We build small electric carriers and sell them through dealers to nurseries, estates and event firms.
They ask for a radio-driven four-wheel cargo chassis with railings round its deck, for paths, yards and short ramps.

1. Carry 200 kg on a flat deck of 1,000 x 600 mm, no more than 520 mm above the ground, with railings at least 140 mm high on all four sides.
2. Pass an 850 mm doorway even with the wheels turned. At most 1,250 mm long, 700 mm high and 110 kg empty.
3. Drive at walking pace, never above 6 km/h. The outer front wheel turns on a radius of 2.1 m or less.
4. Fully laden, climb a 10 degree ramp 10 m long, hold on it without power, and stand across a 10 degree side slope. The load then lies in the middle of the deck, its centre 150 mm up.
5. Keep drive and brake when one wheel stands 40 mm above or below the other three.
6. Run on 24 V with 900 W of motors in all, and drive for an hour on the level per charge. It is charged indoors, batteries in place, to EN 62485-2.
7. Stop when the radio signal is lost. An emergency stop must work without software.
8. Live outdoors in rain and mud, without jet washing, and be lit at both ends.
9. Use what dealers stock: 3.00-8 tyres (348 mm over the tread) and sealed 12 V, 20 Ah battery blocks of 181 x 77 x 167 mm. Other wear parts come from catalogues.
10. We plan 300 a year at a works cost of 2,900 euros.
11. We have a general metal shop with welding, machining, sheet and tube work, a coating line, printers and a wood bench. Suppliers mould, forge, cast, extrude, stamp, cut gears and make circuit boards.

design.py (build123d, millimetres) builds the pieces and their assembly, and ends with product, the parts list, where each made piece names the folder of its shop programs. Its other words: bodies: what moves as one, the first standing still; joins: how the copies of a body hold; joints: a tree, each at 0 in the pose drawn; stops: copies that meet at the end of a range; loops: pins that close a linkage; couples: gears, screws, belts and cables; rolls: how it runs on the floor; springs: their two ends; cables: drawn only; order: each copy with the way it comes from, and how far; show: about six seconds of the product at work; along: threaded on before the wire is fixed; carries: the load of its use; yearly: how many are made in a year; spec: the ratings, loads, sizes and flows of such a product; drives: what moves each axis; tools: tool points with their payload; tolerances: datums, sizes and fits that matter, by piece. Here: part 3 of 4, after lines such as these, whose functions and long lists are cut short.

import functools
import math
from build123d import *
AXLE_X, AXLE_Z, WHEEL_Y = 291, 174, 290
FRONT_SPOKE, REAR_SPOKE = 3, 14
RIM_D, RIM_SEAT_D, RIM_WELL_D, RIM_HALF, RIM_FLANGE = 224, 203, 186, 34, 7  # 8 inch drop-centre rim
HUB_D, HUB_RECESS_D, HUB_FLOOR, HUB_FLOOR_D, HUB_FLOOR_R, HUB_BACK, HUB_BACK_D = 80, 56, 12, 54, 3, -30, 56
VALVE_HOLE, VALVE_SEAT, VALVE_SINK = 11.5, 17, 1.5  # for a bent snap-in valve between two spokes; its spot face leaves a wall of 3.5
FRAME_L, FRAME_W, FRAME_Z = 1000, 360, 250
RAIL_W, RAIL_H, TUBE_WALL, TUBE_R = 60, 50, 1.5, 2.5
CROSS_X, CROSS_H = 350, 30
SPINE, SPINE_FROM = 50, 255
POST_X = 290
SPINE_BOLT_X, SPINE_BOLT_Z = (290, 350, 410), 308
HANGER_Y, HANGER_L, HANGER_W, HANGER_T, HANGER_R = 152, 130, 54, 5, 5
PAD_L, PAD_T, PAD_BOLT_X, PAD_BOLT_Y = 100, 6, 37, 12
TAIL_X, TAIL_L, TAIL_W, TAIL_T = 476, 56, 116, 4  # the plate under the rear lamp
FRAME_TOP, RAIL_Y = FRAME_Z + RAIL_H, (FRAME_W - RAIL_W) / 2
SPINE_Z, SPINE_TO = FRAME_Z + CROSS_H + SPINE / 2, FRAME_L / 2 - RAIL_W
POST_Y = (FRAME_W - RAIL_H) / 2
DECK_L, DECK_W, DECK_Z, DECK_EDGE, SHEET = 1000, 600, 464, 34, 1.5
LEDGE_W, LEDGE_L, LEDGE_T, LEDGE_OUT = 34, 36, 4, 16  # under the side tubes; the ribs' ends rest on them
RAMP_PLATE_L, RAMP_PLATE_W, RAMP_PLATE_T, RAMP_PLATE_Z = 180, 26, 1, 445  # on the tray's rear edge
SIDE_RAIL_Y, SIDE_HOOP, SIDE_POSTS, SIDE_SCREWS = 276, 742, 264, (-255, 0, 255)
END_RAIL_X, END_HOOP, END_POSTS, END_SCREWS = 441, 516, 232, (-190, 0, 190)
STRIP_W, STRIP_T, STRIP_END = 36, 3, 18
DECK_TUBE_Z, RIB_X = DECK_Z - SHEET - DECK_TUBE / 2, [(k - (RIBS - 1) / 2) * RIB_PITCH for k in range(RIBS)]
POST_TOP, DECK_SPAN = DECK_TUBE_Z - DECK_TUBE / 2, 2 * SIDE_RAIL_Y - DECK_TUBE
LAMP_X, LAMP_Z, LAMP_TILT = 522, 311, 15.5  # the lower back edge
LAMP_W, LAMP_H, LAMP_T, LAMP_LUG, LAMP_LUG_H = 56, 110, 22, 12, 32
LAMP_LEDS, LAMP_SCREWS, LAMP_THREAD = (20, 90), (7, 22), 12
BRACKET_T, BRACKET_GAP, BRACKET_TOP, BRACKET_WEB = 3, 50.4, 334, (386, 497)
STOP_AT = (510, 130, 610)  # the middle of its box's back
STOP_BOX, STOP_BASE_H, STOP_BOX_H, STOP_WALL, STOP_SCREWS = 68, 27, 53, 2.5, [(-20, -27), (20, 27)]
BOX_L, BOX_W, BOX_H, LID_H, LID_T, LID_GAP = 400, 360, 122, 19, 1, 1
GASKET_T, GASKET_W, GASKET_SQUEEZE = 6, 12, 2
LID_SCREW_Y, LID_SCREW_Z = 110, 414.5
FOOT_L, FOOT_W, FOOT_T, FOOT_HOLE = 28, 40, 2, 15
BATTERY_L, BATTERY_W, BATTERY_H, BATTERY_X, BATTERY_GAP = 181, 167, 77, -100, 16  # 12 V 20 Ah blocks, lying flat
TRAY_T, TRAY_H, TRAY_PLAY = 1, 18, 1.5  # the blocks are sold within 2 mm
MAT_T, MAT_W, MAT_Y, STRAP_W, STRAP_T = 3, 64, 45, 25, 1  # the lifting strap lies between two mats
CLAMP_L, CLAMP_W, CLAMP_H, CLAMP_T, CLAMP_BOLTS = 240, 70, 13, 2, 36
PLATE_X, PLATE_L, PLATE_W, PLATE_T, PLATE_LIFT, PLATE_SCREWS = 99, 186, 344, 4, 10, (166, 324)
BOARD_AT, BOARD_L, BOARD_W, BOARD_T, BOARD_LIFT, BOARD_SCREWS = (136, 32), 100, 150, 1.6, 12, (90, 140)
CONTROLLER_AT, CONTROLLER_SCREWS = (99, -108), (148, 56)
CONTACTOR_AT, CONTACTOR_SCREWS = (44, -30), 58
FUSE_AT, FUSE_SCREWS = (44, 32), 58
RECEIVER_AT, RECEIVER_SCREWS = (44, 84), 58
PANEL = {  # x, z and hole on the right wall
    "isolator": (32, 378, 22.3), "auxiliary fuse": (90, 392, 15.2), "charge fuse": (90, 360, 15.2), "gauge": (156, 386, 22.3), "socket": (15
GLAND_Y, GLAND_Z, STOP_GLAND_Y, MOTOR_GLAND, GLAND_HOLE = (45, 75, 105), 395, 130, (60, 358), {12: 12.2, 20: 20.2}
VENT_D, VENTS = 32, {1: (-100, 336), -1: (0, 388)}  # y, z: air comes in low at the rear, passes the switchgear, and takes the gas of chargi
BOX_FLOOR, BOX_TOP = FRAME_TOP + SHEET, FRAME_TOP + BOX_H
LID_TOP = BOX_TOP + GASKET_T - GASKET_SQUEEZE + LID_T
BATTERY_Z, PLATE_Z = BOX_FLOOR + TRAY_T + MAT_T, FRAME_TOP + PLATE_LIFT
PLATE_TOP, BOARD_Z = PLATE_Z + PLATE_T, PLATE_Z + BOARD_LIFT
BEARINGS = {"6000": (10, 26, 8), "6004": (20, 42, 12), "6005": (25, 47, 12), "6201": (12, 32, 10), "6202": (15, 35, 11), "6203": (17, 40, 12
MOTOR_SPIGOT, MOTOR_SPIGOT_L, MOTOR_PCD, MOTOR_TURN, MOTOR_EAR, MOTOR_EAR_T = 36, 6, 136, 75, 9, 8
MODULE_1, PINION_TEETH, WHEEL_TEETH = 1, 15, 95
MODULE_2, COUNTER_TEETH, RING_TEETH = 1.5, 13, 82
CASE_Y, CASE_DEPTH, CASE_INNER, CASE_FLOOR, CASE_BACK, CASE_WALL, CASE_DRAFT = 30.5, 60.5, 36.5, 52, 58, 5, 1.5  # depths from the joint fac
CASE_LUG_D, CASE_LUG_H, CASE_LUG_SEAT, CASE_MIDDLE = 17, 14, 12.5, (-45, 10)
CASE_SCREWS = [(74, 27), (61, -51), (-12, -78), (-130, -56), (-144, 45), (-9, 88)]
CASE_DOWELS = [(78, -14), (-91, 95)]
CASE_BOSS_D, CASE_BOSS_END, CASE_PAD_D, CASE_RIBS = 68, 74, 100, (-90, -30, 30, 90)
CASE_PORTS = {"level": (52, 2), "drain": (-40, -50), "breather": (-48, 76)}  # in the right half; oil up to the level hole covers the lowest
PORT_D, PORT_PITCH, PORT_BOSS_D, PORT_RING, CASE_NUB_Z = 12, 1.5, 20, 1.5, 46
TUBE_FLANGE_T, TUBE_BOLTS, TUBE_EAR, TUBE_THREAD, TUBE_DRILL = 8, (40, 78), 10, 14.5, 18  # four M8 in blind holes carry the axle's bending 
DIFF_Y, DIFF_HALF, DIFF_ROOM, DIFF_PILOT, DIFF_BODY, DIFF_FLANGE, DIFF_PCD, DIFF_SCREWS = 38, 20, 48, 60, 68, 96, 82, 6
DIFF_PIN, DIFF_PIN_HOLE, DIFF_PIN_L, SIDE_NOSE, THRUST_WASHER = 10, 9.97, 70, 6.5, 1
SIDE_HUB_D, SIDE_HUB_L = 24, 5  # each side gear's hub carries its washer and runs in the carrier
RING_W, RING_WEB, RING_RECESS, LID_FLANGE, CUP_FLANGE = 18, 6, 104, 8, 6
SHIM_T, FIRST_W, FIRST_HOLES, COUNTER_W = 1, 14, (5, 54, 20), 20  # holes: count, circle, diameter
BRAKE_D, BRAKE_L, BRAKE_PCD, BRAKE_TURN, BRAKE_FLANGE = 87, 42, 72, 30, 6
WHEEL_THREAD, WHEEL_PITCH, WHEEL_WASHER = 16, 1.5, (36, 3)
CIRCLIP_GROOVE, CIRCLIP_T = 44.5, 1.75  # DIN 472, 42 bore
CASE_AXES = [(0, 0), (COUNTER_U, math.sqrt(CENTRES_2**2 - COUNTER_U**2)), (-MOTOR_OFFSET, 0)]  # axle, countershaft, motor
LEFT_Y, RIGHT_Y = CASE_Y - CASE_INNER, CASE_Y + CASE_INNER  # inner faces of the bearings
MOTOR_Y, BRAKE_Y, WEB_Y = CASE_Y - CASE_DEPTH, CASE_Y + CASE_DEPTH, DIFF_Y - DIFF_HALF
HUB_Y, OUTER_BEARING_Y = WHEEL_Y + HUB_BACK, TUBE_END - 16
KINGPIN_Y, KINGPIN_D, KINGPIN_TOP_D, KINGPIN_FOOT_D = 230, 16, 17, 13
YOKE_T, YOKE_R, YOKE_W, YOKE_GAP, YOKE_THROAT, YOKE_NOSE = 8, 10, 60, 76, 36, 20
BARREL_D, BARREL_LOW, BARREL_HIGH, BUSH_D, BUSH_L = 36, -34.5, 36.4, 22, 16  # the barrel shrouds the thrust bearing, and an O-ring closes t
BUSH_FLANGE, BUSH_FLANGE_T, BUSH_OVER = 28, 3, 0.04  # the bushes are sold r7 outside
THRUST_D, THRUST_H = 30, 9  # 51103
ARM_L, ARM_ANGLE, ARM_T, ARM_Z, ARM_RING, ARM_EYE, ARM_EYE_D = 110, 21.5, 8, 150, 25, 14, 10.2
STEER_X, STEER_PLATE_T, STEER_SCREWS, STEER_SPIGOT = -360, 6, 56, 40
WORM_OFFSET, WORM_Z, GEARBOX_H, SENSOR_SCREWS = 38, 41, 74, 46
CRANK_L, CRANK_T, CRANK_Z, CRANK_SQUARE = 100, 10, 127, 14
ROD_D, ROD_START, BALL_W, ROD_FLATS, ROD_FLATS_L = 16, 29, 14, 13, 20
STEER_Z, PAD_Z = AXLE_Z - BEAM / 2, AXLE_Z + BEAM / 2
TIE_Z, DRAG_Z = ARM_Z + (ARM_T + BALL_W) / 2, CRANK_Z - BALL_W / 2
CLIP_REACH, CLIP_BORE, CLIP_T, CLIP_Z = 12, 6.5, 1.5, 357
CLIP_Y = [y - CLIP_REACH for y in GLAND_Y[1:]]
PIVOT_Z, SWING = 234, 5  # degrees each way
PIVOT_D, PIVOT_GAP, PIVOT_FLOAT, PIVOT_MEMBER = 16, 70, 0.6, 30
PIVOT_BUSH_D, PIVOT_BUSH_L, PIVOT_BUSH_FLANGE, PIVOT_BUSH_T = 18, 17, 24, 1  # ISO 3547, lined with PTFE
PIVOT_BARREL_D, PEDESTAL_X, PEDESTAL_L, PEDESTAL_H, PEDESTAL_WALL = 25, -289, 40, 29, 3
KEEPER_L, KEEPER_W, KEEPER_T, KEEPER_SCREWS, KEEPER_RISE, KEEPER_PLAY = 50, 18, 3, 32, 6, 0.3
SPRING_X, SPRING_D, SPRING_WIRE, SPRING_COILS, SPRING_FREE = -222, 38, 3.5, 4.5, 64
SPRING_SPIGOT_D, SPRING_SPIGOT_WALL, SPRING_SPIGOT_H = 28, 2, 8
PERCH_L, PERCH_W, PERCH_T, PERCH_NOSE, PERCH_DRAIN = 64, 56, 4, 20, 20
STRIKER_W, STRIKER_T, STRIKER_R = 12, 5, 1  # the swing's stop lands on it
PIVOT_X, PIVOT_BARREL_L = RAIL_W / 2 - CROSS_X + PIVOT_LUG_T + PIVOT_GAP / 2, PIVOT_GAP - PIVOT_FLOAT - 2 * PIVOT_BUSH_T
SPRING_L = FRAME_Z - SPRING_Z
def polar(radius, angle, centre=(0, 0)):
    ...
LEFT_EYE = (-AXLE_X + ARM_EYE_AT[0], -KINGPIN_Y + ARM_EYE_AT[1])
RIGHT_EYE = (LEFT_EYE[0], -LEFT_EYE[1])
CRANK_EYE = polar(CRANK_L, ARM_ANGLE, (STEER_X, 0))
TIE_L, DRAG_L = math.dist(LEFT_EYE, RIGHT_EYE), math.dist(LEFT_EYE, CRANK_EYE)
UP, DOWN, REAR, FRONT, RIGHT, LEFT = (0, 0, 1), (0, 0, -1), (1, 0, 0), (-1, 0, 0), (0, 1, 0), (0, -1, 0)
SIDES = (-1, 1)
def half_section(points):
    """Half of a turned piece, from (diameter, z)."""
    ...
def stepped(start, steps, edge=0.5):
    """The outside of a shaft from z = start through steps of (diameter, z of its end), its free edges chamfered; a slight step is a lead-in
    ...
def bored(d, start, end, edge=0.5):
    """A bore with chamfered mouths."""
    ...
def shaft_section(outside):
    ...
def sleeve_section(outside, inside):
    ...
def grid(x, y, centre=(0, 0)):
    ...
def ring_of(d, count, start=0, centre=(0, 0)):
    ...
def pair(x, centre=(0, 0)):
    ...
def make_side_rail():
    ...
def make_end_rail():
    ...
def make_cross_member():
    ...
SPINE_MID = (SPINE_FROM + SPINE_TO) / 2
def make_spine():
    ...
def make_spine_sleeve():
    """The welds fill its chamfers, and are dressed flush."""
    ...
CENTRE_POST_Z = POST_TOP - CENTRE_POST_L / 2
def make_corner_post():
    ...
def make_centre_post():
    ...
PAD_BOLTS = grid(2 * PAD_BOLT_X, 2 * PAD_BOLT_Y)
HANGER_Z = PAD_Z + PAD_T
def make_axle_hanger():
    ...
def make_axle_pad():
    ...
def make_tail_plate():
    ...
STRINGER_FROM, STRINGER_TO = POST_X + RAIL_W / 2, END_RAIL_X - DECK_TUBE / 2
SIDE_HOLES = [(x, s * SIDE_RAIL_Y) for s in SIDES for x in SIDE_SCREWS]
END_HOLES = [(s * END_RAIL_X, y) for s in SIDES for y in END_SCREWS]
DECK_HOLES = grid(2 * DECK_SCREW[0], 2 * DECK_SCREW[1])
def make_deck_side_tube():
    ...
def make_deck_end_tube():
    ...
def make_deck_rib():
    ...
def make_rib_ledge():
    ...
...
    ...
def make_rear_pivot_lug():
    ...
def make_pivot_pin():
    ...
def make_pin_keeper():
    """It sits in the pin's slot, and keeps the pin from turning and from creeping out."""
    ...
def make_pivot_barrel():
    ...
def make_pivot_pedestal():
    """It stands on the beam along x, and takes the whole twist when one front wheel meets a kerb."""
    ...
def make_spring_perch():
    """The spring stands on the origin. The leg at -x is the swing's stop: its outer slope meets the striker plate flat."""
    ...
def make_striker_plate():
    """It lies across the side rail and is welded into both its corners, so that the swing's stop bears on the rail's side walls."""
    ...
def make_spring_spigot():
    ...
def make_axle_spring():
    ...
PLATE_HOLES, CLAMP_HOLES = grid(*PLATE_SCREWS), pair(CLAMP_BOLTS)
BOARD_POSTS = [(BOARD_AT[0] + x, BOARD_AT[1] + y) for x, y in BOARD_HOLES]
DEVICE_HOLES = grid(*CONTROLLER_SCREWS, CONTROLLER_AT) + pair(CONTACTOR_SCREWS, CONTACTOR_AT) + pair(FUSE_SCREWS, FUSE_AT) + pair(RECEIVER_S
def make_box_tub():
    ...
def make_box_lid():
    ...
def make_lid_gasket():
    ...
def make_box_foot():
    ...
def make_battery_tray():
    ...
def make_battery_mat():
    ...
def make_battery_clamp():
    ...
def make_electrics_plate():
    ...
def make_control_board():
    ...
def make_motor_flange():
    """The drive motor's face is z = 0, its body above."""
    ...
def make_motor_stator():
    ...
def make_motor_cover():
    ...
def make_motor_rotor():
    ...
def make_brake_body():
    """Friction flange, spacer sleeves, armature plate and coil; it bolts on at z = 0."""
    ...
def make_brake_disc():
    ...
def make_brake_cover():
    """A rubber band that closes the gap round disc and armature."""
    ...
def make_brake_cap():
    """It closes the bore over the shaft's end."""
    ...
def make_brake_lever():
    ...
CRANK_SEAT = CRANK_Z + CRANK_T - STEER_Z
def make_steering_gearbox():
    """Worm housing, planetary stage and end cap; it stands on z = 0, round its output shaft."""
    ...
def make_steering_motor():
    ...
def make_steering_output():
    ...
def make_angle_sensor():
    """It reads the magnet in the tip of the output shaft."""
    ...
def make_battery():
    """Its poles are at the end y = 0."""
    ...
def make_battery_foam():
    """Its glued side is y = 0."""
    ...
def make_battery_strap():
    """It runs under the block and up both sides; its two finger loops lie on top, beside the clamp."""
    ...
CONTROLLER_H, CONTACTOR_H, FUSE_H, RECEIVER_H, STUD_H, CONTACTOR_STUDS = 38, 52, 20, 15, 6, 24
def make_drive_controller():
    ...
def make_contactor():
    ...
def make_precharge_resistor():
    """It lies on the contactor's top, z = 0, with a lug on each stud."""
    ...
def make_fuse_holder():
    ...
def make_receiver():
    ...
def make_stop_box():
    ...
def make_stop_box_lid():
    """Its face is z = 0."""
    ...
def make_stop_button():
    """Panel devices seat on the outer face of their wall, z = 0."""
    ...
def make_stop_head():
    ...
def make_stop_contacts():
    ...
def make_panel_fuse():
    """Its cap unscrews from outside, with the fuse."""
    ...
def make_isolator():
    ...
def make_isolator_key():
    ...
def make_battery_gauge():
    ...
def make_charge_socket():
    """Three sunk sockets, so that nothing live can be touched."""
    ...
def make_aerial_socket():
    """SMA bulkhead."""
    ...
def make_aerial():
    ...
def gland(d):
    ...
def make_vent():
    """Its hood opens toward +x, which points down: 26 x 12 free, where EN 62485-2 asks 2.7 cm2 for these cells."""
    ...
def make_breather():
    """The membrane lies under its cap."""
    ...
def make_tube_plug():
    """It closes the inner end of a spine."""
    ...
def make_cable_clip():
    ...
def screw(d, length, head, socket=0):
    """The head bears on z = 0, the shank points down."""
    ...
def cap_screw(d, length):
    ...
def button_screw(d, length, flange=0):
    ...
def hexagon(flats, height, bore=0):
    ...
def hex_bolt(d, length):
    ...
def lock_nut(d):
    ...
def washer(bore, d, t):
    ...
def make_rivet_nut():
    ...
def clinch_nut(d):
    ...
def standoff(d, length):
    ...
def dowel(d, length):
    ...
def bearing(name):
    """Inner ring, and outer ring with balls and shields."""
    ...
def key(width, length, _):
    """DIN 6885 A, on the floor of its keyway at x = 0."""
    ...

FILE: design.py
def lip_seal(shaft, d):
    """Its air side is z = 0; the rubber rim is 0.2 over the bore."""
    with BuildPart() as seal:
        revolve(half_section([(d - 1, 0), (d + 0.2, 0.7), (d + 0.2, SEAL_W - 0.7), (d - 1, SEAL_W), (d - 3.5, SEAL_W), (d - 3.5, 2), (shaft + 4, 2), (shaft + 4.5, 6.5),
                              (shaft + 3, 6.5), (shaft, 5), (shaft + 2, 2), (shaft + 2, 0)]), Axis.Z)
    return seal.part


def o_ring(bore, cord):
    with BuildPart() as ring:
        Torus((bore + cord) / 2, cord / 2)
    return ring.part


def make_oil_plug():
    """DIN 908."""
    return screw(PORT_D, 12, [(17, 0), (17, 2.5), (16, 3)], 6)


GREASE_NIPPLE_D = 6  # thread, major diameter
GREASE_NIPPLE_DEEP = 5.5  # length of the thread
GREASE_NIPPLE_AF = 7  # hexagon, across flats
GREASE_NIPPLE_BODY = 3  # height of the hexagon
GREASE_NIPPLE_ANGLE = 0  # the head's lean from the thread's axis
GREASE_NIPPLE_Z = 3  # height at which the head's axis leaves the thread's
GREASE_NIPPLE_OUT = 0  # along the head's axis to its foot
GREASE_NIPPLE_HEAD = 6.5  # diameter of the head's bead, which the coupler grips


def make_grease_nipple_nipple():
    lean = math.radians(GREASE_NIPPLE_ANGLE)
    along = (math.sin(lean), 0, math.cos(lean))
    with BuildPart() as nipple:
        Cylinder(GREASE_NIPPLE_D / 2, GREASE_NIPPLE_DEEP, align=(Align.CENTER, Align.CENTER, Align.MAX))
        chamfer(nipple.edges().group_by(Axis.Z)[0], 0.6)
        with BuildSketch():
            RegularPolygon(GREASE_NIPPLE_AF / 2, 6, major_radius=False, rotation=30)  # a flat faces +x
        extrude(amount=GREASE_NIPPLE_BODY)
        with BuildSketch(Plane(origin=(0, 0, GREASE_NIPPLE_Z), x_dir=(along[2], 0, -along[0]), z_dir=(0, -1, 0))):  # half the head
            f = GREASE_NIPPLE_OUT
            Polygon((0, 0), (3, 0), (3, f), (2.45, f + 1.4), (2.45, f + 2.8), (GREASE_NIPPLE_HEAD / 2, f + 3.8), (GREASE_NIPPLE_HEAD / 2, f + 4.9), (1.6, f + 7.5), (0, f + 7.5), align=None)
        revolve(axis=Axis((0, 0, GREASE_NIPPLE_Z), along))
        with Locations(Plane(origin=(0, 0, GREASE_NIPPLE_Z), x_dir=(along[2], 0, -along[0]), z_dir=along).offset(GREASE_NIPPLE_OUT + 7.5)):
            Cylinder(1, 1, mode=Mode.SUBTRACT)
            with Locations((0, 0, -0.9)):
                Sphere(0.9)  # the ball that closes it
        with Locations((0, 0, -GREASE_NIPPLE_DEEP)):
            Cylinder(1.25, GREASE_NIPPLE_DEEP + GREASE_NIPPLE_Z, align=(Align.CENTER, Align.CENTER, Align.MIN), mode=Mode.SUBTRACT)
    return nipple.part


def make_circlip():
    outer = CIRCLIP_GROOVE / 2
    with BuildPart() as ring:
        with BuildSketch():
            Circle(outer)
            with Locations((0, -0.8)):
                Circle(outer - 3.3, mode=Mode.SUBTRACT)
            with Locations(*pair(12, (0, -18.4))):
                Circle(2.7)
                Circle(1.25, mode=Mode.SUBTRACT)
            Rectangle(7, 2 * outer, align=(Align.CENTER, Align.MAX), mode=Mode.SUBTRACT)
        extrude(amount=CIRCLIP_T)
    return ring.part


def make_flanged_bush():
    """The flange lies on z = 0."""
    start = BUSH_FLANGE_T - BUSH_L
    with BuildPart() as bush:
        revolve(sleeve_section(stepped(start, [(BUSH_D + BUSH_OVER, 0), (BUSH_FLANGE, BUSH_FLANGE_T)], 0.4), bored(KINGPIN_D, start, BUSH_FLANGE_T, 0.4)), Axis.Z)
    return bush.part


def make_pivot_bush():
    """The flange lies on z = 0; the joint of the rolled strip is not drawn"""
    start, d = PIVOT_BUSH_T - PIVOT_BUSH_L, PIVOT_BUSH_D + BUSH_OVER
    with BuildPart() as bush:
        revolve(half_section([(PIVOT_D, start), (d - 0.5, start), (d, start + 0.6), (d, 0), (PIVOT_BUSH_FLANGE, 0), (PIVOT_BUSH_FLANGE, PIVOT_BUSH_T), (PIVOT_D, PIVOT_BUSH_T, 0.9)]), Axis.Z)
    return bush.part


def make_thrust_seat():
    """Housing washer of a 51103, with its cage of balls as a plain ring."""
    with BuildPart() as seat:
        revolve(half_section([(18, 0), (THRUST_D, 0, 0.3), (THRUST_D, 3.2), (26, 3.2), (26, 3.7), (29, 3.7), (29, 5.3), (26, 5.3), (26, THRUST_H - 3.2), (21, THRUST_H - 3.2), (21, 5.3), (18, 5.3)]), Axis.Z)
    return seat.part


def make_thrust_race():
    with BuildPart() as race:
        revolve(sleeve_section(stepped(THRUST_H - 3.2, [(THRUST_D - 0.2, THRUST_H)], 0.3), bored(KINGPIN_TOP_D, THRUST_H - 3.2, THRUST_H, 0.3)), Axis.Z)
    return race.part


ROD_END_D, ROD_END_EYE, ROD_END_W, ROD_END_BALL = 10, 28, 10.5, 19.05  # ISO 12240-4, series K
ROD_END_H, ROD_END_TL = 48, 29  # from the ball's centre to the end of the stud; its thread


def make_rod_end_body():
    with BuildPart() as body:
        Cylinder(ROD_END_EYE / 2, ROD_END_W, rotation=(90, 0, 0))
        fillet(body.edges().filter_by(GeomType.CIRCLE), 1.5)
        revolve(shaft_section([(ROD_END_D - 2, -ROD_END_H), (ROD_END_D, 1.5 - ROD_END_H), (ROD_END_D, ROD_END_TL - ROD_END_H), (11.2, -15.5), (11.6, -11.8)]), Axis.Z)
        with Locations(*[(0, s * ROD_END_W / 2, 0) for s in SIDES]):
            Cylinder(11, 1, rotation=(90, 0, 0), mode=Mode.SUBTRACT)
        Sphere(ROD_END_BALL / 2 + 0.03, mode=Mode.SUBTRACT)
    return body.part

def make_rod_end_ball():
    with BuildPart() as ball:
        Sphere(ROD_END_BALL / 2)
        Box(ROD_END_BALL, BALL_W, ROD_END_BALL, mode=Mode.INTERSECT)
        Cylinder(ROD_END_D / 2, BALL_W, rotation=(90, 0, 0), mode=Mode.SUBTRACT)
    return ball.part


# ---------------------------------------------------------------- Places
def at(point, z=UP, x=None):
    """A piece's origin at point, its z and x along these ways."""
    return Location(Plane(point, x_dir=x or (REAR if abs(z[0]) < 0.9 else RIGHT), z_dir=z))


def on_axle(y, way=1, turn=0, axis=0):
    """On the rear axle (0), the countershaft (1) or the motor's axis (2), z to the right or left, turned by so many degrees."""
    u, v = CASE_AXES[axis]
    x, z = polar(1, turn)
    return at((AXLE_X + u, y, AXLE_Z + v), (0, way, 0), (x, 0, z))


def meshed(turn, teeth, mate, axis, other):
    """How the mate of a gear stands, if a gap is to face a tooth."""
    (u, v), (p, q) = CASE_AXES[axis], CASE_AXES[other]
    line = math.degrees(math.atan2(q - v, p - u))
    return (line + 180 + 180 / mate + (line - turn) * teeth / mate) % (360 / mate)


def toward(start, end, z):
    return at((*start, z), UP, (end[0] - start[0], end[1] - start[1], 0))


def up(z):
    return Pos(0, 0, z)


FLIP = Rot(180, 0, 0)
ENDS = [Rot(0, 0, 180), Rot(0, 0, 0)]  # front, rear
HANGERS = [(AXLE_X, s * HANGER_Y) for s in SIDES]  # rear left, rear right
SIDE_RAILS = [e * Pos(0, SIDE_RAIL_Y, DECK_Z) for e in ENDS]
END_RAILS = [e * Pos(END_RAIL_X, 0, DECK_Z) * Rot(0, 0, 90) for e in ENDS]
LAMPS = [e * Pos(LAMP_X, 0, LAMP_Z) * Rot(0, -LAMP_TILT, 0) for e in ENDS]
FOOT_HOLES = grid(BOX_L + 2 * FOOT_HOLE, 2 * RAIL_Y)
LEDGES = [Pos(x, s * (DECK_SPAN / 2 - LEDGE_OUT + LEDGE_L / 2), POST_TOP - LEDGE_T) for s in SIDES for x in RIB_X]
STOP = at(STOP_AT, REAR, LEFT)  # its cable enters from below
STOP_FACE, STOP_GLAND = STOP * up(STOP_BOX_H), STOP * at((0, STOP_BOX / 2, STOP_BASE_H / 2), RIGHT)
CLIPS = [at((s * CROSS_X, RAIL_H / 2, CLIP_Z), RIGHT, UP) for s in SIDES] + [at((x, y, FRAME_Z + CROSS_H), UP, RIGHT) for x, y in [(-CROSS_X, y) for y in CLIP_Y] + [(CROSS_X, CLIP_Y[1])]]
FLANGE_SCREWS = ([(Pos(*p, DECK_Z - SHEET), SHEET + STRIP_T) for p in SIDE_HOLES + END_HOLES] + [(Pos(*p, DECK_Z - SHEET), SHEET) for p in DECK_HOLES]
                 + [(Pos(*p, FRAME_TOP), FOOT_T) for p in FOOT_HOLES] + [(p, 2 * CLIP_T) for p in CLIPS])  # each rivet nut, and what is held on it
SPINE_BOLTS = [at((s * x, -BRACKET_GAP / 2 - BRACKET_T, SPINE_BOLT_Z), LEFT) for s in SIDES for x in SPINE_BOLT_X]
AXLE_BOLTS = [at((x + i, y + j, PAD_Z), DOWN) for x, y in HANGERS for i, j in PAD_BOLTS]

FRONT_WHEELS = [Pos(-2 * AXLE_X, 0, 0) * on_axle(s * WHEEL_Y, s, FRONT_SPOKE) for s in SIDES]
REAR_WHEELS = [on_axle(s * WHEEL_Y, s, REAR_SPOKE) for s in SIDES]
CASES = [on_axle(CASE_Y, s) for s in SIDES]
COUNTER_TURN = meshed(REAR_SPOKE, RING_TEETH, COUNTER_TEETH, 0, 1)
PINION_TURN = meshed(COUNTER_TURN, WHEEL_TEETH, PINION_TEETH, 1, 2)
CARRIER, COUNTER, PINION = on_axle(WEB_Y, 1, REAR_SPOKE), on_axle(LEFT_Y, 1, COUNTER_TURN, 1), on_axle(LEFT_Y, 1, PINION_TURN, 2)
SIDE_GEARS = [on_axle(DIFF_Y, s, REAR_SPOKE) for s in SIDES]
SPIDERS = [CARRIER * at((0, 0, DIFF_HALF), (s, 0, 0), UP) for s in SIDES]
MOTOR, BRAKE = on_axle(MOTOR_Y, -1, 0, 2), on_axle(BRAKE_Y, 1, 0, 2)
PORT_AT = {name: CASES[1] * Pos(*p, CASE_DEPTH) for name, p in zip(CASE_PORTS, PORTS)}
OIL_PLUGS = [PORT_AT["level"], PORT_AT["drain"]]
BEARING_AT = {
    "6000": [on_axle(CASE_Y + s * CASE_INNER, s, 0, 2) for s in SIDES], "6202": [on_axle(LEFT_Y, -1, 0, 1)], "6201": [on_axle(RIGHT_Y, 1, 0, 1)],
    "6005": [c * up(CASE_INNER) for c in CASES], "6004": [on_axle(s * OUTER_BEARING_Y, s) for s in SIDES], "6203": [w * up(z) for w in FRONT_WHEELS for z in HUB_BEARING_Z]}

KINGPINS = [at((-AXLE_X, s * KINGPIN_Y, AXLE_Z), UP, (0, s, 0)) for s in SIDES]
PIVOT, PERCHES = at((PIVOT_X, 0, PIVOT_Z), REAR), [Pos(SPRING_X, s * RAIL_Y, PAD_Z) for s in SIDES]
SPRING_FEET = [p * up(PERCH_T) for p in PERCHES]
STRIKERS = [Pos(SPRING_X - PERCH_L + PERCH_T / 2, s * RAIL_Y, FRAME_Z - STRIKER_T) for s in SIDES]
STEERING = Pos(STEER_X, 0, STEER_Z)
CRANK = toward((STEER_X, 0), CRANK_EYE, CRANK_Z)
ROD_ENDS = [toward(LEFT_EYE, RIGHT_EYE, TIE_Z), toward(RIGHT_EYE, LEFT_EYE, TIE_Z), toward(LEFT_EYE, CRANK_EYE, DRAG_Z), toward(CRANK_EYE, LEFT_EYE, DRAG_Z)]
RIGHT_HANDED, LEFT_HANDED = ROD_ENDS[::2], ROD_ENDS[1::2]

BATTERIES = [Pos(BATTERY_X, 0, BATTERY_Z) * e * Pos(0, BATTERY_GAP / 2, 0) for e in ENDS]
WALL = {name: at((x, BOX_W / 2, z), RIGHT) for name, (x, z, _) in PANEL.items()}
PANEL_FUSES = [WALL["auxiliary fuse"], WALL["charge fuse"]]
SMALL_GLANDS = [at((s * BOX_L / 2, y, GLAND_Z), (s, 0, 0)) for s in SIDES for y in GLAND_Y] + [at((BOX_L / 2, STOP_GLAND_Y, GLAND_Z), REAR)]
LARGE_GLAND = at((BOX_L / 2, *MOTOR_GLAND), REAR)
VENT_AT = [at((s * BOX_L / 2, *VENTS[s]), (s, 0, 0), DOWN) for s in SIDES]
LID_SCREWS = [at((s * BOX_L / 2, y, LID_SCREW_Z), (s, 0, 0)) for s in SIDES for y in (-LID_SCREW_Y, LID_SCREW_Y)]
BEHIND, BEHIND_STOP = up(-SHEET) * FLIP, up(-STOP_WALL) * FLIP


def copies(places, piece, offset=Location()):
    return [place * offset * piece for place in places]


if __name__ == "__main__":
    rings = {name: bearing(name) for name in BEARINGS}
    rivet_nut, flange_screw = make_rivet_nut(), button_screw(6, 20, 13.6)
    assembly = Compound(children=[
        *copies(ENDS, make_side_rail(), Pos(0, -RAIL_Y, FRAME_Z + RAIL_H / 2)),  # Side rail
        *copies(ENDS, make_end_rail(), Pos((FRAME_L - RAIL_W) / 2, 0, FRAME_Z + RAIL_H / 2) * Rot(0, 0, 90)),  # End rail
        *copies([at((s * CROSS_X, 0, FRAME_Z + CROSS_H / 2), UP, RIGHT) for s in SIDES], make_cross_member()),  # Cross member
        at((PIVOT_X + (PIVOT_GAP - PIVOT_MEMBER) / 2, 0, FRAME_Z + CROSS_H / 2), UP, RIGHT) * make_pivot_member(),  # Pivot member-1
        PIVOT * up(-KEEPER_Z) * make_front_pivot_lug(),  # Front pivot lug-1
        PIVOT * up(PIVOT_GAP / 2) * make_rear_pivot_lug(),  # Rear pivot lug-1
        *copies(ENDS, make_spine(), Pos(SPINE_MID, 0, SPINE_Z)),  # Spine
        *copies(ENDS, make_tube_plug(), at((SPINE_FROM, 0, SPINE_Z), FRONT, UP)),  # Tube plug
        *copies([at((s * x, 0, SPINE_BOLT_Z), RIGHT) for s in SIDES for x in SPINE_BOLT_X], make_spine_sleeve()),  # Spine sleeve
        *copies([at((*p, (FRAME_TOP + POST_TOP) / 2), RIGHT, UP) for p in grid(2 * POST_X, 2 * POST_Y)], make_corner_post()),  # Corner post
        *copies([at((s * CROSS_X, 0, CENTRE_POST_Z), RIGHT, UP) for s in SIDES], make_centre_post()),  # Centre post
        *copies([Pos(*p, HANGER_Z) for p in HANGERS], make_axle_hanger()),  # Axle hanger
        Pos(TAIL_X, 0, FRAME_TOP) * make_tail_plate(),  # Tail plate-1
        *copies(ENDS, make_deck_side_tube(), Pos(0, SIDE_RAIL_Y, DECK_TUBE_Z)),  # Deck side tube
        *copies(ENDS, make_deck_end_tube(), at((END_RAIL_X, 0, DECK_TUBE_Z), UP, RIGHT)),  # Deck end tube
        *copies(ENDS, make_deck_bearer(), at((POST_X, 0, DECK_TUBE_Z), UP, RIGHT)),  # Deck bearer
        *copies(ENDS, make_deck_stringer(), Pos((STRINGER_FROM + STRINGER_TO) / 2, 0, DECK_TUBE_Z)),  # Deck stringer
        *copies([at((x, 0, DECK_TUBE_Z), UP, RIGHT) for x in RIB_X], make_deck_rib()),  # Deck rib
        *copies(LEDGES, make_rib_ledge()),  # Rib ledge
        *copies(STRIKERS, make_striker_plate()),  # Striker plate
        STOP * make_stop_bracket(),  # Stop bracket-1
        at((0, 0, DECK_Z), DOWN) * make_deck_tray(),  # Deck tray-1
        at((DECK_L / 2, 0, RAMP_PLATE_Z), REAR) * make_ramp_plate(),  # Ramp plate-1
        *copies(SIDE_RAILS, make_side_strip()),  # Side strip
        *copies(END_RAILS, make_end_strip()),  # End strip
        *copies(SIDE_RAILS, make_side_hoop(), up(STRIP_T)),  # Side hoop
        *copies(END_RAILS, make_end_hoop(), up(STRIP_T)),  # End hoop
        *copies([rail * at((*p, STRIP_T), REAR, UP) for rails, span in ((SIDE_RAILS, SIDE_POSTS), (END_RAILS, END_POSTS)) for rail in rails for p in pair(span)], make_rail_post()),  # Rail post
        *[place * rivet_nut for place, _ in FLANGE_SCREWS],  # Rivet nut
        *[place * up(grip) * flange_screw for place, grip in FLANGE_SCREWS],  # Flange screw
        *copies(CLIPS, make_cable_clip()),  # Cable clip
        *copies(ENDS, make_lamp_bracket()),  # Lamp bracket
        *copies(SPINE_BOLTS, button_screw(10, 70)),  # Spine bolt
        *copies(SPINE_BOLTS, lock_nut(10), FLIP * up(BRACKET_GAP + 2 * BRACKET_T)),  # Spine nut
        *copies(LAMPS, make_lamp_body()),  # Lamp body
        *copies([p * at((LAMP_T, 0, z), REAR) for p in LAMPS for z in LAMP_LEDS], make_lamp_lens()),  # Lamp lens
        *copies([p * at((-LAMP_LUG / 2, s * (BRACKET_GAP / 2 + BRACKET_T), z), (0, s, 0)) for p in LAMPS for s in SIDES for z in LAMP_SCREWS], button_screw(4, 12)),  # Lamp screw

        *copies([Pos(*p, PAD_Z) for p in HANGERS], make_axle_pad()),  # Axle pad
        *copies(AXLE_BOLTS, hex_bolt(8, 25)),  # Axle bolt
        *copies(AXLE_BOLTS, lock_nut(8), FLIP * up(PAD_T + HANGER_T)),  # Axle nut
        CASES[0] * make_left_gearcase(),  # Left gearcase-1
        CASES[1] * make_right_gearcase(),  # Right gearcase-1
        *copies([CASES[1] * Pos(*p, CASE_LUG_SEAT) for p in handed(CASE_SCREWS, -1)], cap_screw(6, 25)),  # Case screw
        *copies([CASES[0] * Pos(*p, -6) for p in CASE_DOWELS], dowel(6, 16)),  # Case dowel
        MOTOR * make_motor_flange(),  # Motor flange-1
        MOTOR * make_motor_stator(),  # Motor stator-1
        MOTOR * make_motor_cover(),  # Motor cover-1
        on_axle(MOTOR_Y, -1, PINION_TURN, 2) * make_motor_rotor(),  # Motor rotor-1
        MOTOR * up(-3.15) * o_ring(32, 2),  # Motor O-ring-1
        CASES[0] * Pos(*CASE_AXES[2], MOTOR_SOCKET) * FLIP * lip_seal(*PINION_SEAL),  # Motor seal-1
        *copies([CASES[0] * Pos(*p, CASE_DEPTH + MOTOR_EAR_T) for p in MOTOR_SCREWS], cap_screw(6, 20)),  # Motor screw
        BRAKE * make_brake_body(),  # Brake body-1
        on_axle(BRAKE_Y, 1, PINION_TURN, 2) * make_brake_disc(),  # Brake disc-1
        BRAKE * Pos(-48, 0, 0) * make_brake_lever(),  # Brake lever-1
        *copies([BRAKE * Pos(*p, BRAKE_L) for p in ring_of(BRAKE_PCD, 3, BRAKE_TURN)], cap_screw(4, 50)),  # Brake screw
        BRAKE * FLIP * lip_seal(*PINION_SEAL),  # Brake seal-1
        BRAKE * up(BRAKE_FLANGE / 2) * make_brake_cover(),  # Brake cover-1
        BRAKE * up(BRAKE_L) * make_brake_cap(),  # Brake cap-1
        *copies(OIL_PLUGS, washer(PORT_D + 0.2, 15.5, PORT_RING)),  # Plug ring
        *copies(OIL_PLUGS, make_oil_plug(), up(PORT_RING)),  # Oil plug
        PORT_AT["breather"] * make_breather(),  # Breather-1
        PINION * make_pinion_shaft(),  # Pinion shaft-1
        *copies([PINION * Pos(PINION_D / 2 - PINION_KEY[2], 0, z) for z in PINION_KEYS], key(*PINION_KEY)),  # Pinion key
        COUNTER * make_countershaft(),  # Countershaft-1
        COUNTER * make_first_wheel(),  # First wheel-1
        COUNTER * Pos(COUNTER_D / 2 - COUNTER_KEY[2], 0, COUNTER_KEY_Z) * key(*COUNTER_KEY),  # Countershaft key-1
        COUNTER * washer(15.1, 21, SHIM_T),  # Countershaft shim-1
        CARRIER * make_ring_gear(),  # Ring gear-1
        CARRIER * make_differential_lid(),  # Differential lid-1
        CARRIER * make_differential_cup(),  # Differential cup-1
        *copies([CARRIER * Pos(*p, RING_WEB + CUP_FLANGE) for p in DIFF_HOLES], cap_screw(6, 20)),  # Differential screw
        SPIDERS[1] * up(-DIFF_PIN_L / 2) * dowel(DIFF_PIN, DIFF_PIN_L),  # Cross pin-1
        *copies(SPIDERS, make_spider_gear()),  # Spider gear
        *copies(SPIDERS, make_spider_washer()),  # Spider washer
        *copies(SIDE_GEARS, make_side_gear()),  # Side gear
        *copies(SIDE_GEARS, washer(SIDE_HUB_D + 0.2, 38, THRUST_WASHER), up(DIFF_HALF - THRUST_WASHER)),  # Thrust washer
        *copies(BEARING_AT["6000"], rings["6000"][0]),  # Pinion bearing inner ring
        *copies(BEARING_AT["6000"], rings["6000"][1]),  # Pinion bearing outer ring
        *copies(BEARING_AT["6202"], rings["6202"][0]),  # Left counter bearing inner ring
        *copies(BEARING_AT["6202"], rings["6202"][1]),  # Left counter bearing outer ring
        *copies(BEARING_AT["6201"], rings["6201"][0]),  # Right counter bearing inner ring
        *copies(BEARING_AT["6201"], rings["6201"][1]),  # Right counter bearing outer ring
        *copies(BEARING_AT["6005"], rings["6005"][0]),  # Carrier bearing inner ring
        *copies(BEARING_AT["6005"], rings["6005"][1]),  # Carrier bearing outer ring
        *copies(BEARING_AT["6004"], rings["6004"][0]),  # Axle bearing inner ring
        *copies(BEARING_AT["6004"], rings["6004"][1]),  # Axle bearing outer ring
        *copies(CASES, lip_seal(*AXLE_SEAL), up(CASE_SOCKET) * FLIP),  # Axle seal
        CASES[0] * up(CASE_BOSS_END) * make_left_axle_tube(),  # Left axle tube-1
        CASES[1] * up(CASE_BOSS_END) * make_right_axle_tube(),  # Right axle tube-1
        *copies(CASES, make_tube_flange(), up(CASE_BOSS_END)),  # Tube flange
        *copies([c * Pos(*p, CASE_BOSS_END + TUBE_FLANGE_T) for c in CASES for p in TUBE_SCREWS], cap_screw(8, 20)),  # Tube screw
        SIDE_GEARS[0] * up(SIDE_NOSE) * make_left_half_shaft(),  # Left half shaft-1
        SIDE_GEARS[1] * up(SIDE_NOSE) * make_right_half_shaft(),  # Right half shaft-1
        *copies(BEARING_AT["6004"], make_circlip(), up(BEARINGS["6004"][2])),  # Axle circlip
        *copies(BEARING_AT["6004"], make_rear_spacer(), up(BEARINGS["6004"][2])),  # Rear spacer
        *copies([w * e for w in REAR_WHEELS for e in ENDS], key(*WHEEL_KEY), Pos(WHEEL_SEAT_D / 2 - WHEEL_KEY[2], 0, WHEEL_KEY_Z)),  # Wheel key

        at((-AXLE_X, 0, AXLE_Z), UP, RIGHT) * make_front_beam(),  # Front beam-1
        at((PEDESTAL_X, 0, PAD_Z), RIGHT, UP) * make_pivot_pedestal(),  # Pivot pedestal-1
        PIVOT * make_pivot_barrel(),  # Pivot barrel-1
        *copies([PIVOT * FLIP, PIVOT], make_pivot_bush(), up(PIVOT_BARREL_L / 2)),  # Pivot bush
        PIVOT * make_pivot_pin(),  # Pivot pin-1
        PIVOT * up(KEEPER_Z) * make_pin_keeper(),  # Pin keeper-1
        *copies([PIVOT * Pos(*p, KEEPER_Z + KEEPER_T) for p in KEEPER_HOLES], cap_screw(6, 10)),  # Keeper screw
        *copies(PERCHES, make_spring_perch()),  # Spring perch
        *copies(SPRING_FEET + [p * up(SPRING_L - SPRING_SPIGOT_H) for p in SPRING_FEET], make_spring_spigot()),  # Spring spigot
        *copies(SPRING_FEET, make_axle_spring()),  # Axle spring
        STEERING * up(-STEER_PLATE_T) * make_steering_plate(),  # Steering plate-1
        *copies(KINGPINS, make_yoke()),  # Yoke
        *copies(KINGPINS, make_kingpin()),  # Kingpin
        *copies(KINGPINS, lock_nut(12), FLIP * up(YOKE_TOP)),  # Kingpin nut
        *copies(KINGPINS, make_knuckle_barrel()),  # Knuckle barrel
        *copies(KINGPINS, make_stub_axle(), at((0, 0, 0), REAR)),  # Stub axle
        *copies([at((-AXLE_X, s * KINGPIN_Y, ARM_Z), (0, 0, -s)) for s in SIDES], make_steering_arm()),  # Steering arm
        *copies(KINGPINS, make_flanged_bush(), up(BARREL_LOW) * FLIP),  # Lower bush
        *copies(KINGPINS, sleeve(KINGPIN_D, BUSH_D + BUSH_OVER, BUSH_L, 0.4), up(THRUST_Z - BUSH_L)),  # Upper bush
        *copies(KINGPINS, make_thrust_seat(), up(THRUST_Z)),  # Thrust bearing seat
        *copies(KINGPINS, make_thrust_race(), up(THRUST_Z)),  # Thrust bearing race
        *copies(KINGPINS, o_ring(THRUST_D, 2), up((BARREL_HIGH + YOKE_GAP / 2) / 2)),  # Kingpin seal
        *copies(KINGPINS, make_grease_nipple_nipple(), up(KINGPIN_TOP)),  # Grease nipple
        STEERING * make_steering_gearbox(),  # Steering gearbox-1
        STEERING * make_steering_motor(),  # Steering motor-1
        STEERING * Rot(0, 0, ARM_ANGLE) * make_steering_output(),  # Steering output-1
        *copies([STEERING * Pos(*p, -STEER_PLATE_T) for p in STEER_HOLES], hex_bolt(6, 16), FLIP),  # Steering bolt
        STEERING * up(GEARBOX_H) * make_angle_sensor(),  # Angle sensor-1
        *copies([STEERING * Pos(*p, GEARBOX_H + 4) for p in pair(SENSOR_SCREWS)], button_screw(4, 12)),  # Sensor screw
        CRANK * make_crank(),  # Crank-1
        CRANK * FLIP * washer(8.4, 24, 2),  # Crank washer-1
        CRANK * FLIP * up(2) * hex_bolt(8, 20),  # Crank bolt-1
        ROD_ENDS[0] * at((TIE_L / 2, 0, 0), REAR) * make_tie_rod(),  # Tie rod-1
        ROD_ENDS[2] * at((DRAG_L / 2, 0, 0), REAR) * make_drag_link(),  # Drag link-1
        *copies(RIGHT_HANDED, make_rod_end_body(), at((0, 0, 0), FRONT)),  # Rod end
        *copies(RIGHT_HANDED, make_rod_end_ball(), at((0, 0, 0), FRONT)),  # Rod end ball
        *copies(RIGHT_HANDED, hexagon(16, 5, 10), at((ROD_START, 0, 0), FRONT)),  # Jam nut
        *copies(LEFT_HANDED, make_rod_end_body(), at((0, 0, 0), FRONT)),  # Left-hand rod end
        *copies(LEFT_HANDED, make_rod_end_ball(), at((0, 0, 0), FRONT)),  # Left-hand rod end ball
        *copies(LEFT_HANDED, hexagon(16, 5, 10), at((ROD_START, 0, 0), FRONT)),  # Left-hand jam nut
        Pos(*LEFT_EYE, CRANK_Z) * make_link_spacer(),  # Link spacer-1
        Pos(*LEFT_EYE, TIE_Z + BALL_W / 2) * cap_screw(10, 70),  # Left arm screw-1
        Pos(*RIGHT_EYE, TIE_Z + BALL_W / 2) * cap_screw(10, 35),  # Right arm screw-1
        Pos(*CRANK_EYE, DRAG_Z - BALL_W / 2) * FLIP * cap_screw(10, 25),  # Crank pin screw-1
        *copies([Pos(*LEFT_EYE, DRAG_Z - BALL_W / 2), Pos(*RIGHT_EYE, ARM_Z - ARM_T / 2)], lock_nut(10), FLIP),  # Arm nut

        *copies(FRONT_WHEELS, make_front_rim()),  # Front rim
        *copies(REAR_WHEELS, make_rear_rim()),  # Rear rim
        *copies(FRONT_WHEELS + REAR_WHEELS, make_tyre()),  # Tyre
        *copies(FRONT_WHEELS + REAR_WHEELS, make_valve(), at((VALVE_SINK - RIM_WELL_D / 2, 0, 0), REAR, UP)),  # Valve
        *copies(BEARING_AT["6203"], rings["6203"][0]),  # Hub bearing inner ring
        *copies(BEARING_AT["6203"], rings["6203"][1]),  # Hub bearing outer ring
        *copies(FRONT_WHEELS, make_hub_spacer(), up(HUB_BACK + HUB_BEARING_W)),  # Hub spacer
        *copies(FRONT_WHEELS, make_nut_spacer(), up(HUB_FLOOR - 2)),  # Nut spacer
        *copies([w * up(1) for w in FRONT_WHEELS] + REAR_WHEELS, washer(17, *WHEEL_WASHER), up(HUB_FLOOR)),  # Wheel washer
        *copies([w * up(1) for w in FRONT_WHEELS] + REAR_WHEELS, lock_nut(WHEEL_THREAD), up(HUB_FLOOR + WHEEL_WASHER[1])),  # Wheel nut

        up(FRAME_TOP) * make_box_tub(),  # Box tub-1
        *copies([at((math.copysign(BOX_L / 2, x), y, FRAME_TOP), UP, (math.copysign(1, x), 0, 0)) for x, y in FOOT_HOLES], make_box_foot()),  # Box foot

        up(LID_TOP) * FLIP * make_box_lid(),  # Box lid-1
        up(BOX_TOP - GASKET_SQUEEZE) * make_lid_gasket(),  # Lid gasket-1
        *copies(LID_SCREWS, clinch_nut(5), BEHIND),  # Lid nut
        *copies(LID_SCREWS, button_screw(5, 8), up(LID_T + LID_GAP)),  # Lid screw
        *copies(BATTERIES, make_battery_tray(), Pos(0, BATTERY_W / 2, -MAT_T - TRAY_T)),  # Battery tray
        *copies([b * Pos(0, BATTERY_W / 2 + s * MAT_Y, -MAT_T) for b in BATTERIES for s in SIDES], make_battery_mat()),  # Battery mat
        *copies([b * Pos(0, BATTERY_W / 2, 1) * e for b in BATTERIES for e in ENDS], make_battery_foam(), Pos(0, BATTERY_W / 2 + TRAY_PLAY, 0)),  # Battery foam
        *copies(BATTERIES, make_battery_strap(), Pos(0, BATTERY_W / 2, 0)),  # Battery strap
        *copies(BATTERIES, make_battery()),  # Battery
        Pos(BATTERY_X, 0, BATTERY_Z + BATTERY_H) * make_battery_clamp(),  # Battery clamp-1
        *copies([Pos(BATTERY_X + x, y, FRAME_TOP) for x, y in CLAMP_HOLES], clinch_nut(6), FLIP),  # Clamp nut
        *copies([Pos(BATTERY_X + x, y, BATTERY_Z + BATTERY_H + CLAMP_T) for x, y in CLAMP_HOLES], cap_screw(6, 90)),  # Clamp screw
        *copies([Pos(PLATE_X + x, y, FRAME_TOP) for x, y in PLATE_HOLES], standoff(5, PLATE_LIFT)),  # Plate standoff
        Pos(PLATE_X, 0, PLATE_Z) * make_electrics_plate(),  # Electrics plate-1
        *copies([Pos(PLATE_X + x, y, PLATE_TOP) for x, y in PLATE_HOLES], button_screw(5, 12)),  # Plate screw
        *copies([Pos(*p, PLATE_Z) for p in BOARD_POSTS], standoff(3, BOARD_LIFT)),  # Board standoff
        Pos(*BOARD_AT, BOARD_Z) * make_control_board(),  # Control board-1
        *copies([Pos(*p, BOARD_Z + BOARD_T) for p in BOARD_POSTS], cap_screw(3, 8)),  # Board screw
        Pos(*CONTROLLER_AT, PLATE_TOP) * make_drive_controller(),  # Drive controller-1
        Pos(*CONTACTOR_AT, PLATE_TOP) * make_contactor(),  # Contactor-1
        Pos(*CONTACTOR_AT, PLATE_TOP + CONTACTOR_H) * make_precharge_resistor(),  # Precharge resistor-1
        Pos(*FUSE_AT, PLATE_TOP) * make_fuse_holder(),  # Main fuse-1
        Pos(*RECEIVER_AT, PLATE_TOP) * make_receiver(),  # Receiver-1
        *copies([Pos(*p, PLATE_TOP + 3) for p in DEVICE_HOLES], button_screw(4, 8)),  # Device screw
        STOP * make_stop_box(),  # Stop box-1
        STOP_FACE * FLIP * make_stop_box_lid(),  # Stop box lid-1
        *copies([STOP * Pos(*p, STOP_WALL) for p in STOP_SCREWS], button_screw(4, 8)),  # Stop box screw
        STOP_FACE * make_stop_button(),  # Stop button-1
        STOP_FACE * make_stop_head(),  # Stop button head-1
        STOP_FACE * BEHIND_STOP * hexagon(28, 6, 22),  # Stop button nut-1
        STOP_FACE * make_stop_contacts(),  # Stop button contacts-1
        PANEL_FUSES[0] * make_panel_fuse(),  # Auxiliary fuse-1
        PANEL_FUSES[0] * BEHIND * hexagon(19, 4, 15),  # Auxiliary fuse nut-1
        PANEL_FUSES[1] * make_panel_fuse(),  # Charge fuse-1
        PANEL_FUSES[1] * BEHIND * hexagon(19, 4, 15),  # Charge fuse nut-1
        WALL["isolator"] * make_isolator(),  # Isolator-1
        WALL["isolator"] * hexagon(28, 6, 22),  # Isolator nut-1
        WALL["isolator"] * make_isolator_key(),  # Isolator key-1
        WALL["gauge"] * make_battery_gauge(),  # Battery gauge-1
        WALL["gauge"] * BEHIND * hexagon(26, 4, 22),  # Gauge nut-1
        WALL["socket"] * make_charge_socket(),  # Charge socket-1
        WALL["socket"] * hexagon(18, 2.5, 16),  # Socket nut-1
        WALL["aerial"] * make_aerial_socket(),  # Aerial socket-1
        WALL["aerial"] * make_aerial(),  # Aerial-1
        *copies([*SMALL_GLANDS, STOP_GLAND], gland(12)),  # Small gland
        *copies([p * BEHIND for p in SMALL_GLANDS] + [STOP_GLAND * BEHIND_STOP], hexagon(17, 5, 12)),  # Small gland nut
        LARGE_GLAND * gland(20),  # Large gland-1
        LARGE_GLAND * BEHIND * hexagon(26, 6, 20),  # Large gland nut-1
        *copies(VENT_AT, make_vent()),  # Vent
        *copies(VENT_AT, hexagon(38, 6, VENT_D), BEHIND * Rot(0, 0, 30)),  # Vent nut
    ])


# ---------------------------------------------------------------- Product
def n(name, *numbers):
    """Copies by number; a range counts from its first to its last."""
    return [f"{name}-{k}" for number in numbers or (1,) for k in (range(number[0], number[1] + 1) if isinstance(number, tuple) else (number,))]


def one(*names):
    return [f"{name}-1" for name in names]


def both_rings(name, *numbers):
    return n(f"{name} inner ring", *numbers) + n(f"{name} outer ring", *numbers)


def made(name, material, finish, **more):
    return {name: {"folder": name.lower().replace(" ", "_"), "material": material, "finish": finish, **more}}


def bought(name, what, finish=None, grams=None, material=None, threads=(), **more):
    given = {"finish": finish, "grams": grams, "material": material, "threads": list(threads), **more}
    return {name: {"bought": what, **{k: v for k, v in given.items() if v}}}


def thread(male, d, pitch, start, end, place=(0, 0), **more):
    return {"male": male, "d": d, "pitch": pitch, "from": [*place, start], "to": [*place, end], **more}


def unit(what, *parts):
    """The pieces of one bought unit: (name, finish, grams, material, threads)."""
    return {k: v for name, *rest in parts for k, v in bought(name, what, *rest).items()}


BLACK, ZINC, BRIGHT = "black paint", "zinc steel", "bright steel"
S235, S355, DC01, A356 = "mild steel S235", "structural steel S355", "steel DC01", "aluminium A356"
GEAR_STEEL, SHAFT_STEEL, BAR_STEEL = "case-hardening steel 16MnCr5", "alloy steel 42CrMo4", "free-cutting steel 11SMnPb30"
MADE = [
    (S235, BLACK, "Side rail, End rail, Cross member, Spine, Spine sleeve, Corner post, Centre post, Axle hanger, Deck side tube, Deck end tube, Deck bearer, Deck stringer, Deck rib, "
                  "Side hoop, End hoop, Rail post, Lamp bracket, Tail plate, Rib ledge, Stop bracket, Axle pad, Front beam, Steering plate, Yoke, Steering arm, "
                  "Pivot member, Front pivot lug, Rear pivot lug, Spring perch, Spring spigot, Striker plate"),
    (S355, BLACK, "Side strip, End strip, Left axle tube, Right axle tube, Tube flange, Knuckle barrel, Stub axle, Pivot barrel, Pivot pedestal"), (DC01, BLACK, "Deck tray, Box tub, Box lid, Box foot, Battery tray"), (DC01, ZINC, "Battery clamp"),
    ("stainless steel 420", BRIGHT, "Pivot pin"), (S235, ZINC, "Pin keeper"), ("spring steel", BLACK, "Axle spring"),
    (A356, "aluminium", "Left gearcase, Right gearcase"), (GEAR_STEEL, BRIGHT, "Pinion shaft, Countershaft, First wheel, Ring gear, Kingpin"),
    ("steel C45", BRIGHT, "Differential lid, Differential cup"), (SHAFT_STEEL, "blackened steel", "Left half shaft, Right half shaft"), (S355, ZINC, "Crank"),
    (BAR_STEEL, ZINC, "Rear spacer, Hub spacer, Nut spacer, Link spacer, Tie rod, Drag link"), ("foam", "black foam", "Lid gasket"), ("rubber EPDM", "black rubber", "Battery mat"),
    ("aluminium 5052-H32", "aluminium", "Electrics plate"), ("FR4", "green", "Control board")]
STANDARD = {
    "Spine nut": "ISO7040 M10", "Arm nut": "ISO7040 M10", "Axle bolt": "ISO4017 M8x25", "Axle nut": "ISO7040 M8", "Kingpin nut": "ISO7040 M12", "Jam nut": "ISO4035 M10",
    "Case screw": "ISO4762 M6x25", "Case dowel": "ISO2338 6x16", "Motor screw": "ISO4762 M6x20", "Brake screw": "ISO4762 M4x50", "Differential screw": "ISO4762 M6x20",
    "Tube screw": "ISO4762 M8x20", "Motor O-ring": "ORING 32x2", "Kingpin seal": "ORING 30x2", "Steering bolt": "ISO4017 M6x16", "Sensor screw": "ISO7380 M4x12", "Crank bolt": "ISO4017 M8x20",
    "Left arm screw": "ISO4762 M10x70", "Right arm screw": "ISO4762 M10x35", "Crank pin screw": "ISO4762 M10x25", "Lid nut": "CLINCH M5", "Lid screw": "ISO7380 M5x8",
    "Clamp nut": "CLINCH M6", "Clamp screw": "ISO4762 M6x90", "Plate standoff": "STANDOFF M5x10", "Plate screw": "ISO7380 M5x12", "Board standoff": "STANDOFF M3x12",
    "Board screw": "ISO4762 M3x8", "Device screw": "ISO7380 M4x8", "Stop box screw": "ISO7380 M4x8", "Keeper screw": "ISO4762 M6x10"}
BEARING_NAMES = {"Pinion bearing": "6000", "Left counter bearing": "6202", "Right counter bearing": "6201", "Carrier bearing": "6005", "Axle bearing": "6004", "Hub bearing": "6203"}
LAMP_THREADS = [{"male": False, "d": 4, "pitch": 0.7, "from": [-LAMP_LUG / 2, s * BRACKET_GAP / 2, z], "to": [-LAMP_LUG / 2, s * (BRACKET_GAP / 2 - LAMP_THREAD), z]} for s in SIDES for z in LAMP_SCREWS]
PIECES = [
    *[made(name, material, finish) for material, finish, names in MADE for name in names.split(", ")],
    *[made(name, A356, "aluminium", inside=BLACK) for name in ("Front rim", "Rear rim")],
    *[bought(name, what) for name, what in STANDARD.items()],
    *[bought(f"{name} {ring} ring", f"BEARING {size}") for name, size in BEARING_NAMES.items() for ring in ("inner", "outer")],  # hub and axle bearings are sealed, 2RS; seals and balls are drawn with the outer ring
    bought("Spine bolt", "ISO7380 M10x70", ZINC), bought("Lamp screw", "ISO7380 M4x12", ZINC), bought("Crank washer", "large washer ISO 7093, 8.4 x 24 x 2", ZINC, 6, "steel"),
    bought("Wheel nut", "ISO10511 M16x1.5", "#c8ad8f paint"), bought("Wheel washer", "washer 17 x 36 x 3, yellow zinc", "#c8ad8f paint", 18, "steel"),
    bought("Flange screw", "button head screw with collar ISO 7380-2 M6x20", "blackened steel", 6, "steel", [thread(True, 6, 1, 0, -20)]),
    bought("Rivet nut", "knurled steel rivet nut M6, small head, grip 0.5 to 3", ZINC, 3.4, "steel", [thread(False, 6, 1, -7.4, -13.9)]),
    bought("Tube plug", "ribbed plug for square tube 50 x 50 x 1.5", "black plastic", 12, "LDPE"), bought("Cable clip", "nylon P-clip for 6 mm cable", "black plastic", 2, "PA6"),
    bought("Ramp plate", "printed aluminium sign 180 x 26 x 1, self-adhesive: On ramps keep the nose uphill. Back down.", "aluminium", 13, "aluminium 5052-H32"),
    bought("Pinion key", "parallel key DIN 6885 A 3x3x16", BRIGHT, 1, "steel C45"), bought("Countershaft key", "parallel key DIN 6885 A 5x5x12", BRIGHT, 2, "steel C45"),
    bought("Wheel key", "parallel key DIN 6885 A 6x6x36", BRIGHT, 10, "steel C45"), bought("Countershaft shim", "shim ring DIN 988 15x21x1", BRIGHT, 1.3, "steel"),
    bought("Cross pin", "hardened dowel pin ISO 8734 10x70", BRIGHT, 43, "bearing steel 100Cr6"), bought("Thrust washer", "bronze thrust washer 24 x 38 x 1", "bronze", 6, "phosphor bronze"),
    bought("Spider washer", "dished bronze thrust washer 10 x 21 x 1, for the bevel pinion", "bronze", 2.4, "phosphor bronze"),
    bought("Side gear", "forged bevel side gear, module 2.5, 18 teeth, case-hardened, hub 24, splined bore", "blackened steel", 98, GEAR_STEEL),
    bought("Spider gear", "forged bevel pinion, module 2.5, 10 teeth, case-hardened, bore 10", "blackened steel", 22, GEAR_STEEL),
    bought("Axle seal", "rotary shaft seal 18 x 30 x 7, type A, NBR", "black rubber", 7, "rubber NBR"),
    *[bought(name, "rotary shaft seal 10 x 22 x 7, type A, NBR", "black rubber", 4, "rubber NBR") for name in ("Brake seal", "Motor seal")],
    bought("Oil plug", "screw plug DIN908 M12x1.5, steel, hexagon socket 6", ZINC, 13.4, "steel", [thread(True, PORT_D, PORT_PITCH, -2.25, -12)]),
    bought("Plug ring", "copper sealing ring DIN 7603 12 x 15.5 x 1.5", "copper", 1, "copper"),
    bought("Breather", "gearbox breather M12 x 1.5, oil-repelling membrane, with sealing ring", "black plastic", 2, "PA6", [thread(True, PORT_D, PORT_PITCH, 0, -8)]),
    bought("Grease nipple", "grease nipple M6, DIN 71412 A, straight", ZINC, 3.1, "zinc steel", [thread(True, GREASE_NIPPLE_D, 1, -GREASE_NIPPLE_DEEP, 0)]),
    bought("Axle circlip", "internal circlip DIN 472 42 x 1.75", "blackened steel", 5.5, "spring steel", flexible=True),
    bought("Lower bush", "flanged sintered bush 16 x 22 x 16, flange 28 x 3", "bronze", 24, "sintered bronze"), bought("Upper bush", "sintered bush 16 x 22 x 16", "bronze", 19, "sintered bronze"),
    bought("Pivot bush", "flanged composite bush 16 x 18 x 17, flange 24", "tin-plated steel", 8.3, "mild steel strip with sintered bronze and PTFE lining"),
    bought("Tyre", "tubeless pneumatic tyre 3.00-8, block tread, 150 kg", "black rubber", 1400, "rubber NR"), bought("Valve", "snap-in tyre valve PVR70, bent 90 degrees, for an 11.5 hole", "black rubber", 14, "rubber EPDM"),
    unit("axial ball bearing ISO 104, 51103, greased", ("Thrust bearing seat", BRIGHT, 16, "bearing steel 100Cr6"), ("Thrust bearing race", BRIGHT, 10, "bearing steel 100Cr6")),
    unit("rod end M10, male, right-hand, bore 10, 14 kN", ("Rod end", ZINC, 37.1, "steel", [thread(True, 10, 1.5, -ROD_END_H, ROD_END_TL - ROD_END_H)]),
         ("Rod end ball", "chrome", 16.9, "bearing steel 100Cr6")),
    unit("rod end M10, male, left-hand, bore 10, 14 kN", ("Left-hand rod end", ZINC, 37.1, "steel", [thread(True, 10, 1.5, -ROD_END_H, ROD_END_TL - ROD_END_H, hand="left")]),
         ("Left-hand rod end ball", "chrome", 16.9, "bearing steel 100Cr6")),
    bought("Left-hand jam nut", "thin nut ISO 4035 M10, left-hand", ZINC, 5.5, "steel", [thread(False, 10, 1.5, 0, 5, hand="left")]),
    unit("brushless DC motor 24 V 800 W, 3600 rpm, 2.1 N m, Hall sensors, three-ear flange, keyed hollow shaft",
         ("Motor flange", "aluminium", 340, "aluminium A380"), ("Motor stator", BLACK, 2100, "steel"), ("Motor cover", "aluminium", 300, "aluminium A380"), ("Motor rotor", BRIGHT, 1200, "steel")),
    unit("spring-applied brake 4 N m, 24 V 20 W, bore 10, with friction flange, cover ring and cap (IP54), hand release and release switch",
         ("Brake body", ZINC, 1050, "steel"), ("Brake disc", "dark grey", 80, "steel"), ("Brake lever", ZINC, 30, "steel"), ("Brake cover", "black rubber", 12, "rubber NBR"), ("Brake cap", "black plastic", 2, "LDPE")),
    unit("planetary and worm gear motor 24 V 90 W, 450:1, 6.7 rpm, 40 N m",
         ("Steering gearbox", "dark grey paint", 1200, "aluminium A380", [thread(False, 6, 1, 0, 11, p) for p in STEER_HOLES] + [thread(False, 4, 0.7, GEARBOX_H, GEARBOX_H - 9, p) for p in pair(SENSOR_SCREWS)]),
         ("Steering motor", "dark grey paint", 1400, "steel"), ("Steering output", BRIGHT, 450, "steel", [thread(False, 8, 1.25, CRANK_SEAT - CRANK_T + 0.5, CRANK_SEAT - CRANK_T + 22)])),
    bought("Angle sensor", "sealed magnetic angle sensor 5 V, absolute, IP67", "black plastic", 35, "PBT-GF30"),
    unit("LED marker lamp 24 V 6 W, IP67", ("Lamp body", BLACK, 220, "aluminium A380", LAMP_THREADS), ("Lamp lens", "white plastic", 2, "PC")),
    bought("Battery", "sealed lead-acid battery 12 V 20 Ah, 181 x 77 x 167", "dark grey plastic", 5700, "ABS"),
    bought("Battery strap", "battery lifting strap, 25 mm polypropylene webbing with two sewn loops", "black fabric", 12, "fabric"),
    bought("Battery foam", "self-adhesive closed-cell foam tape 12 x 2, 150 long", "black foam", 0.4, "foam"),
    bought("Drive controller", "brushless motor controller 24 V, 70 A from the battery, 120 A a phase for 10 s, Hall input, CAN", "aluminium", 600, "aluminium 6063-T6"),
    unit("DC contactor 100 A, coil 24 V 6 W, with a precharge resistor of 47 ohm 10 W across its studs", ("Contactor", "black plastic", 250, "PA6-GF30 V0"), ("Precharge resistor", "white", 12, "ceramic")),
    bought("Main fuse", "MIDI fuse 80 A in covered holder", "red plastic", 45, "PA6 V0"), bought("Receiver", "radio receiver 2.4 GHz, 5 V, serial output, failsafe", "blue plastic", 20, "ABS"),
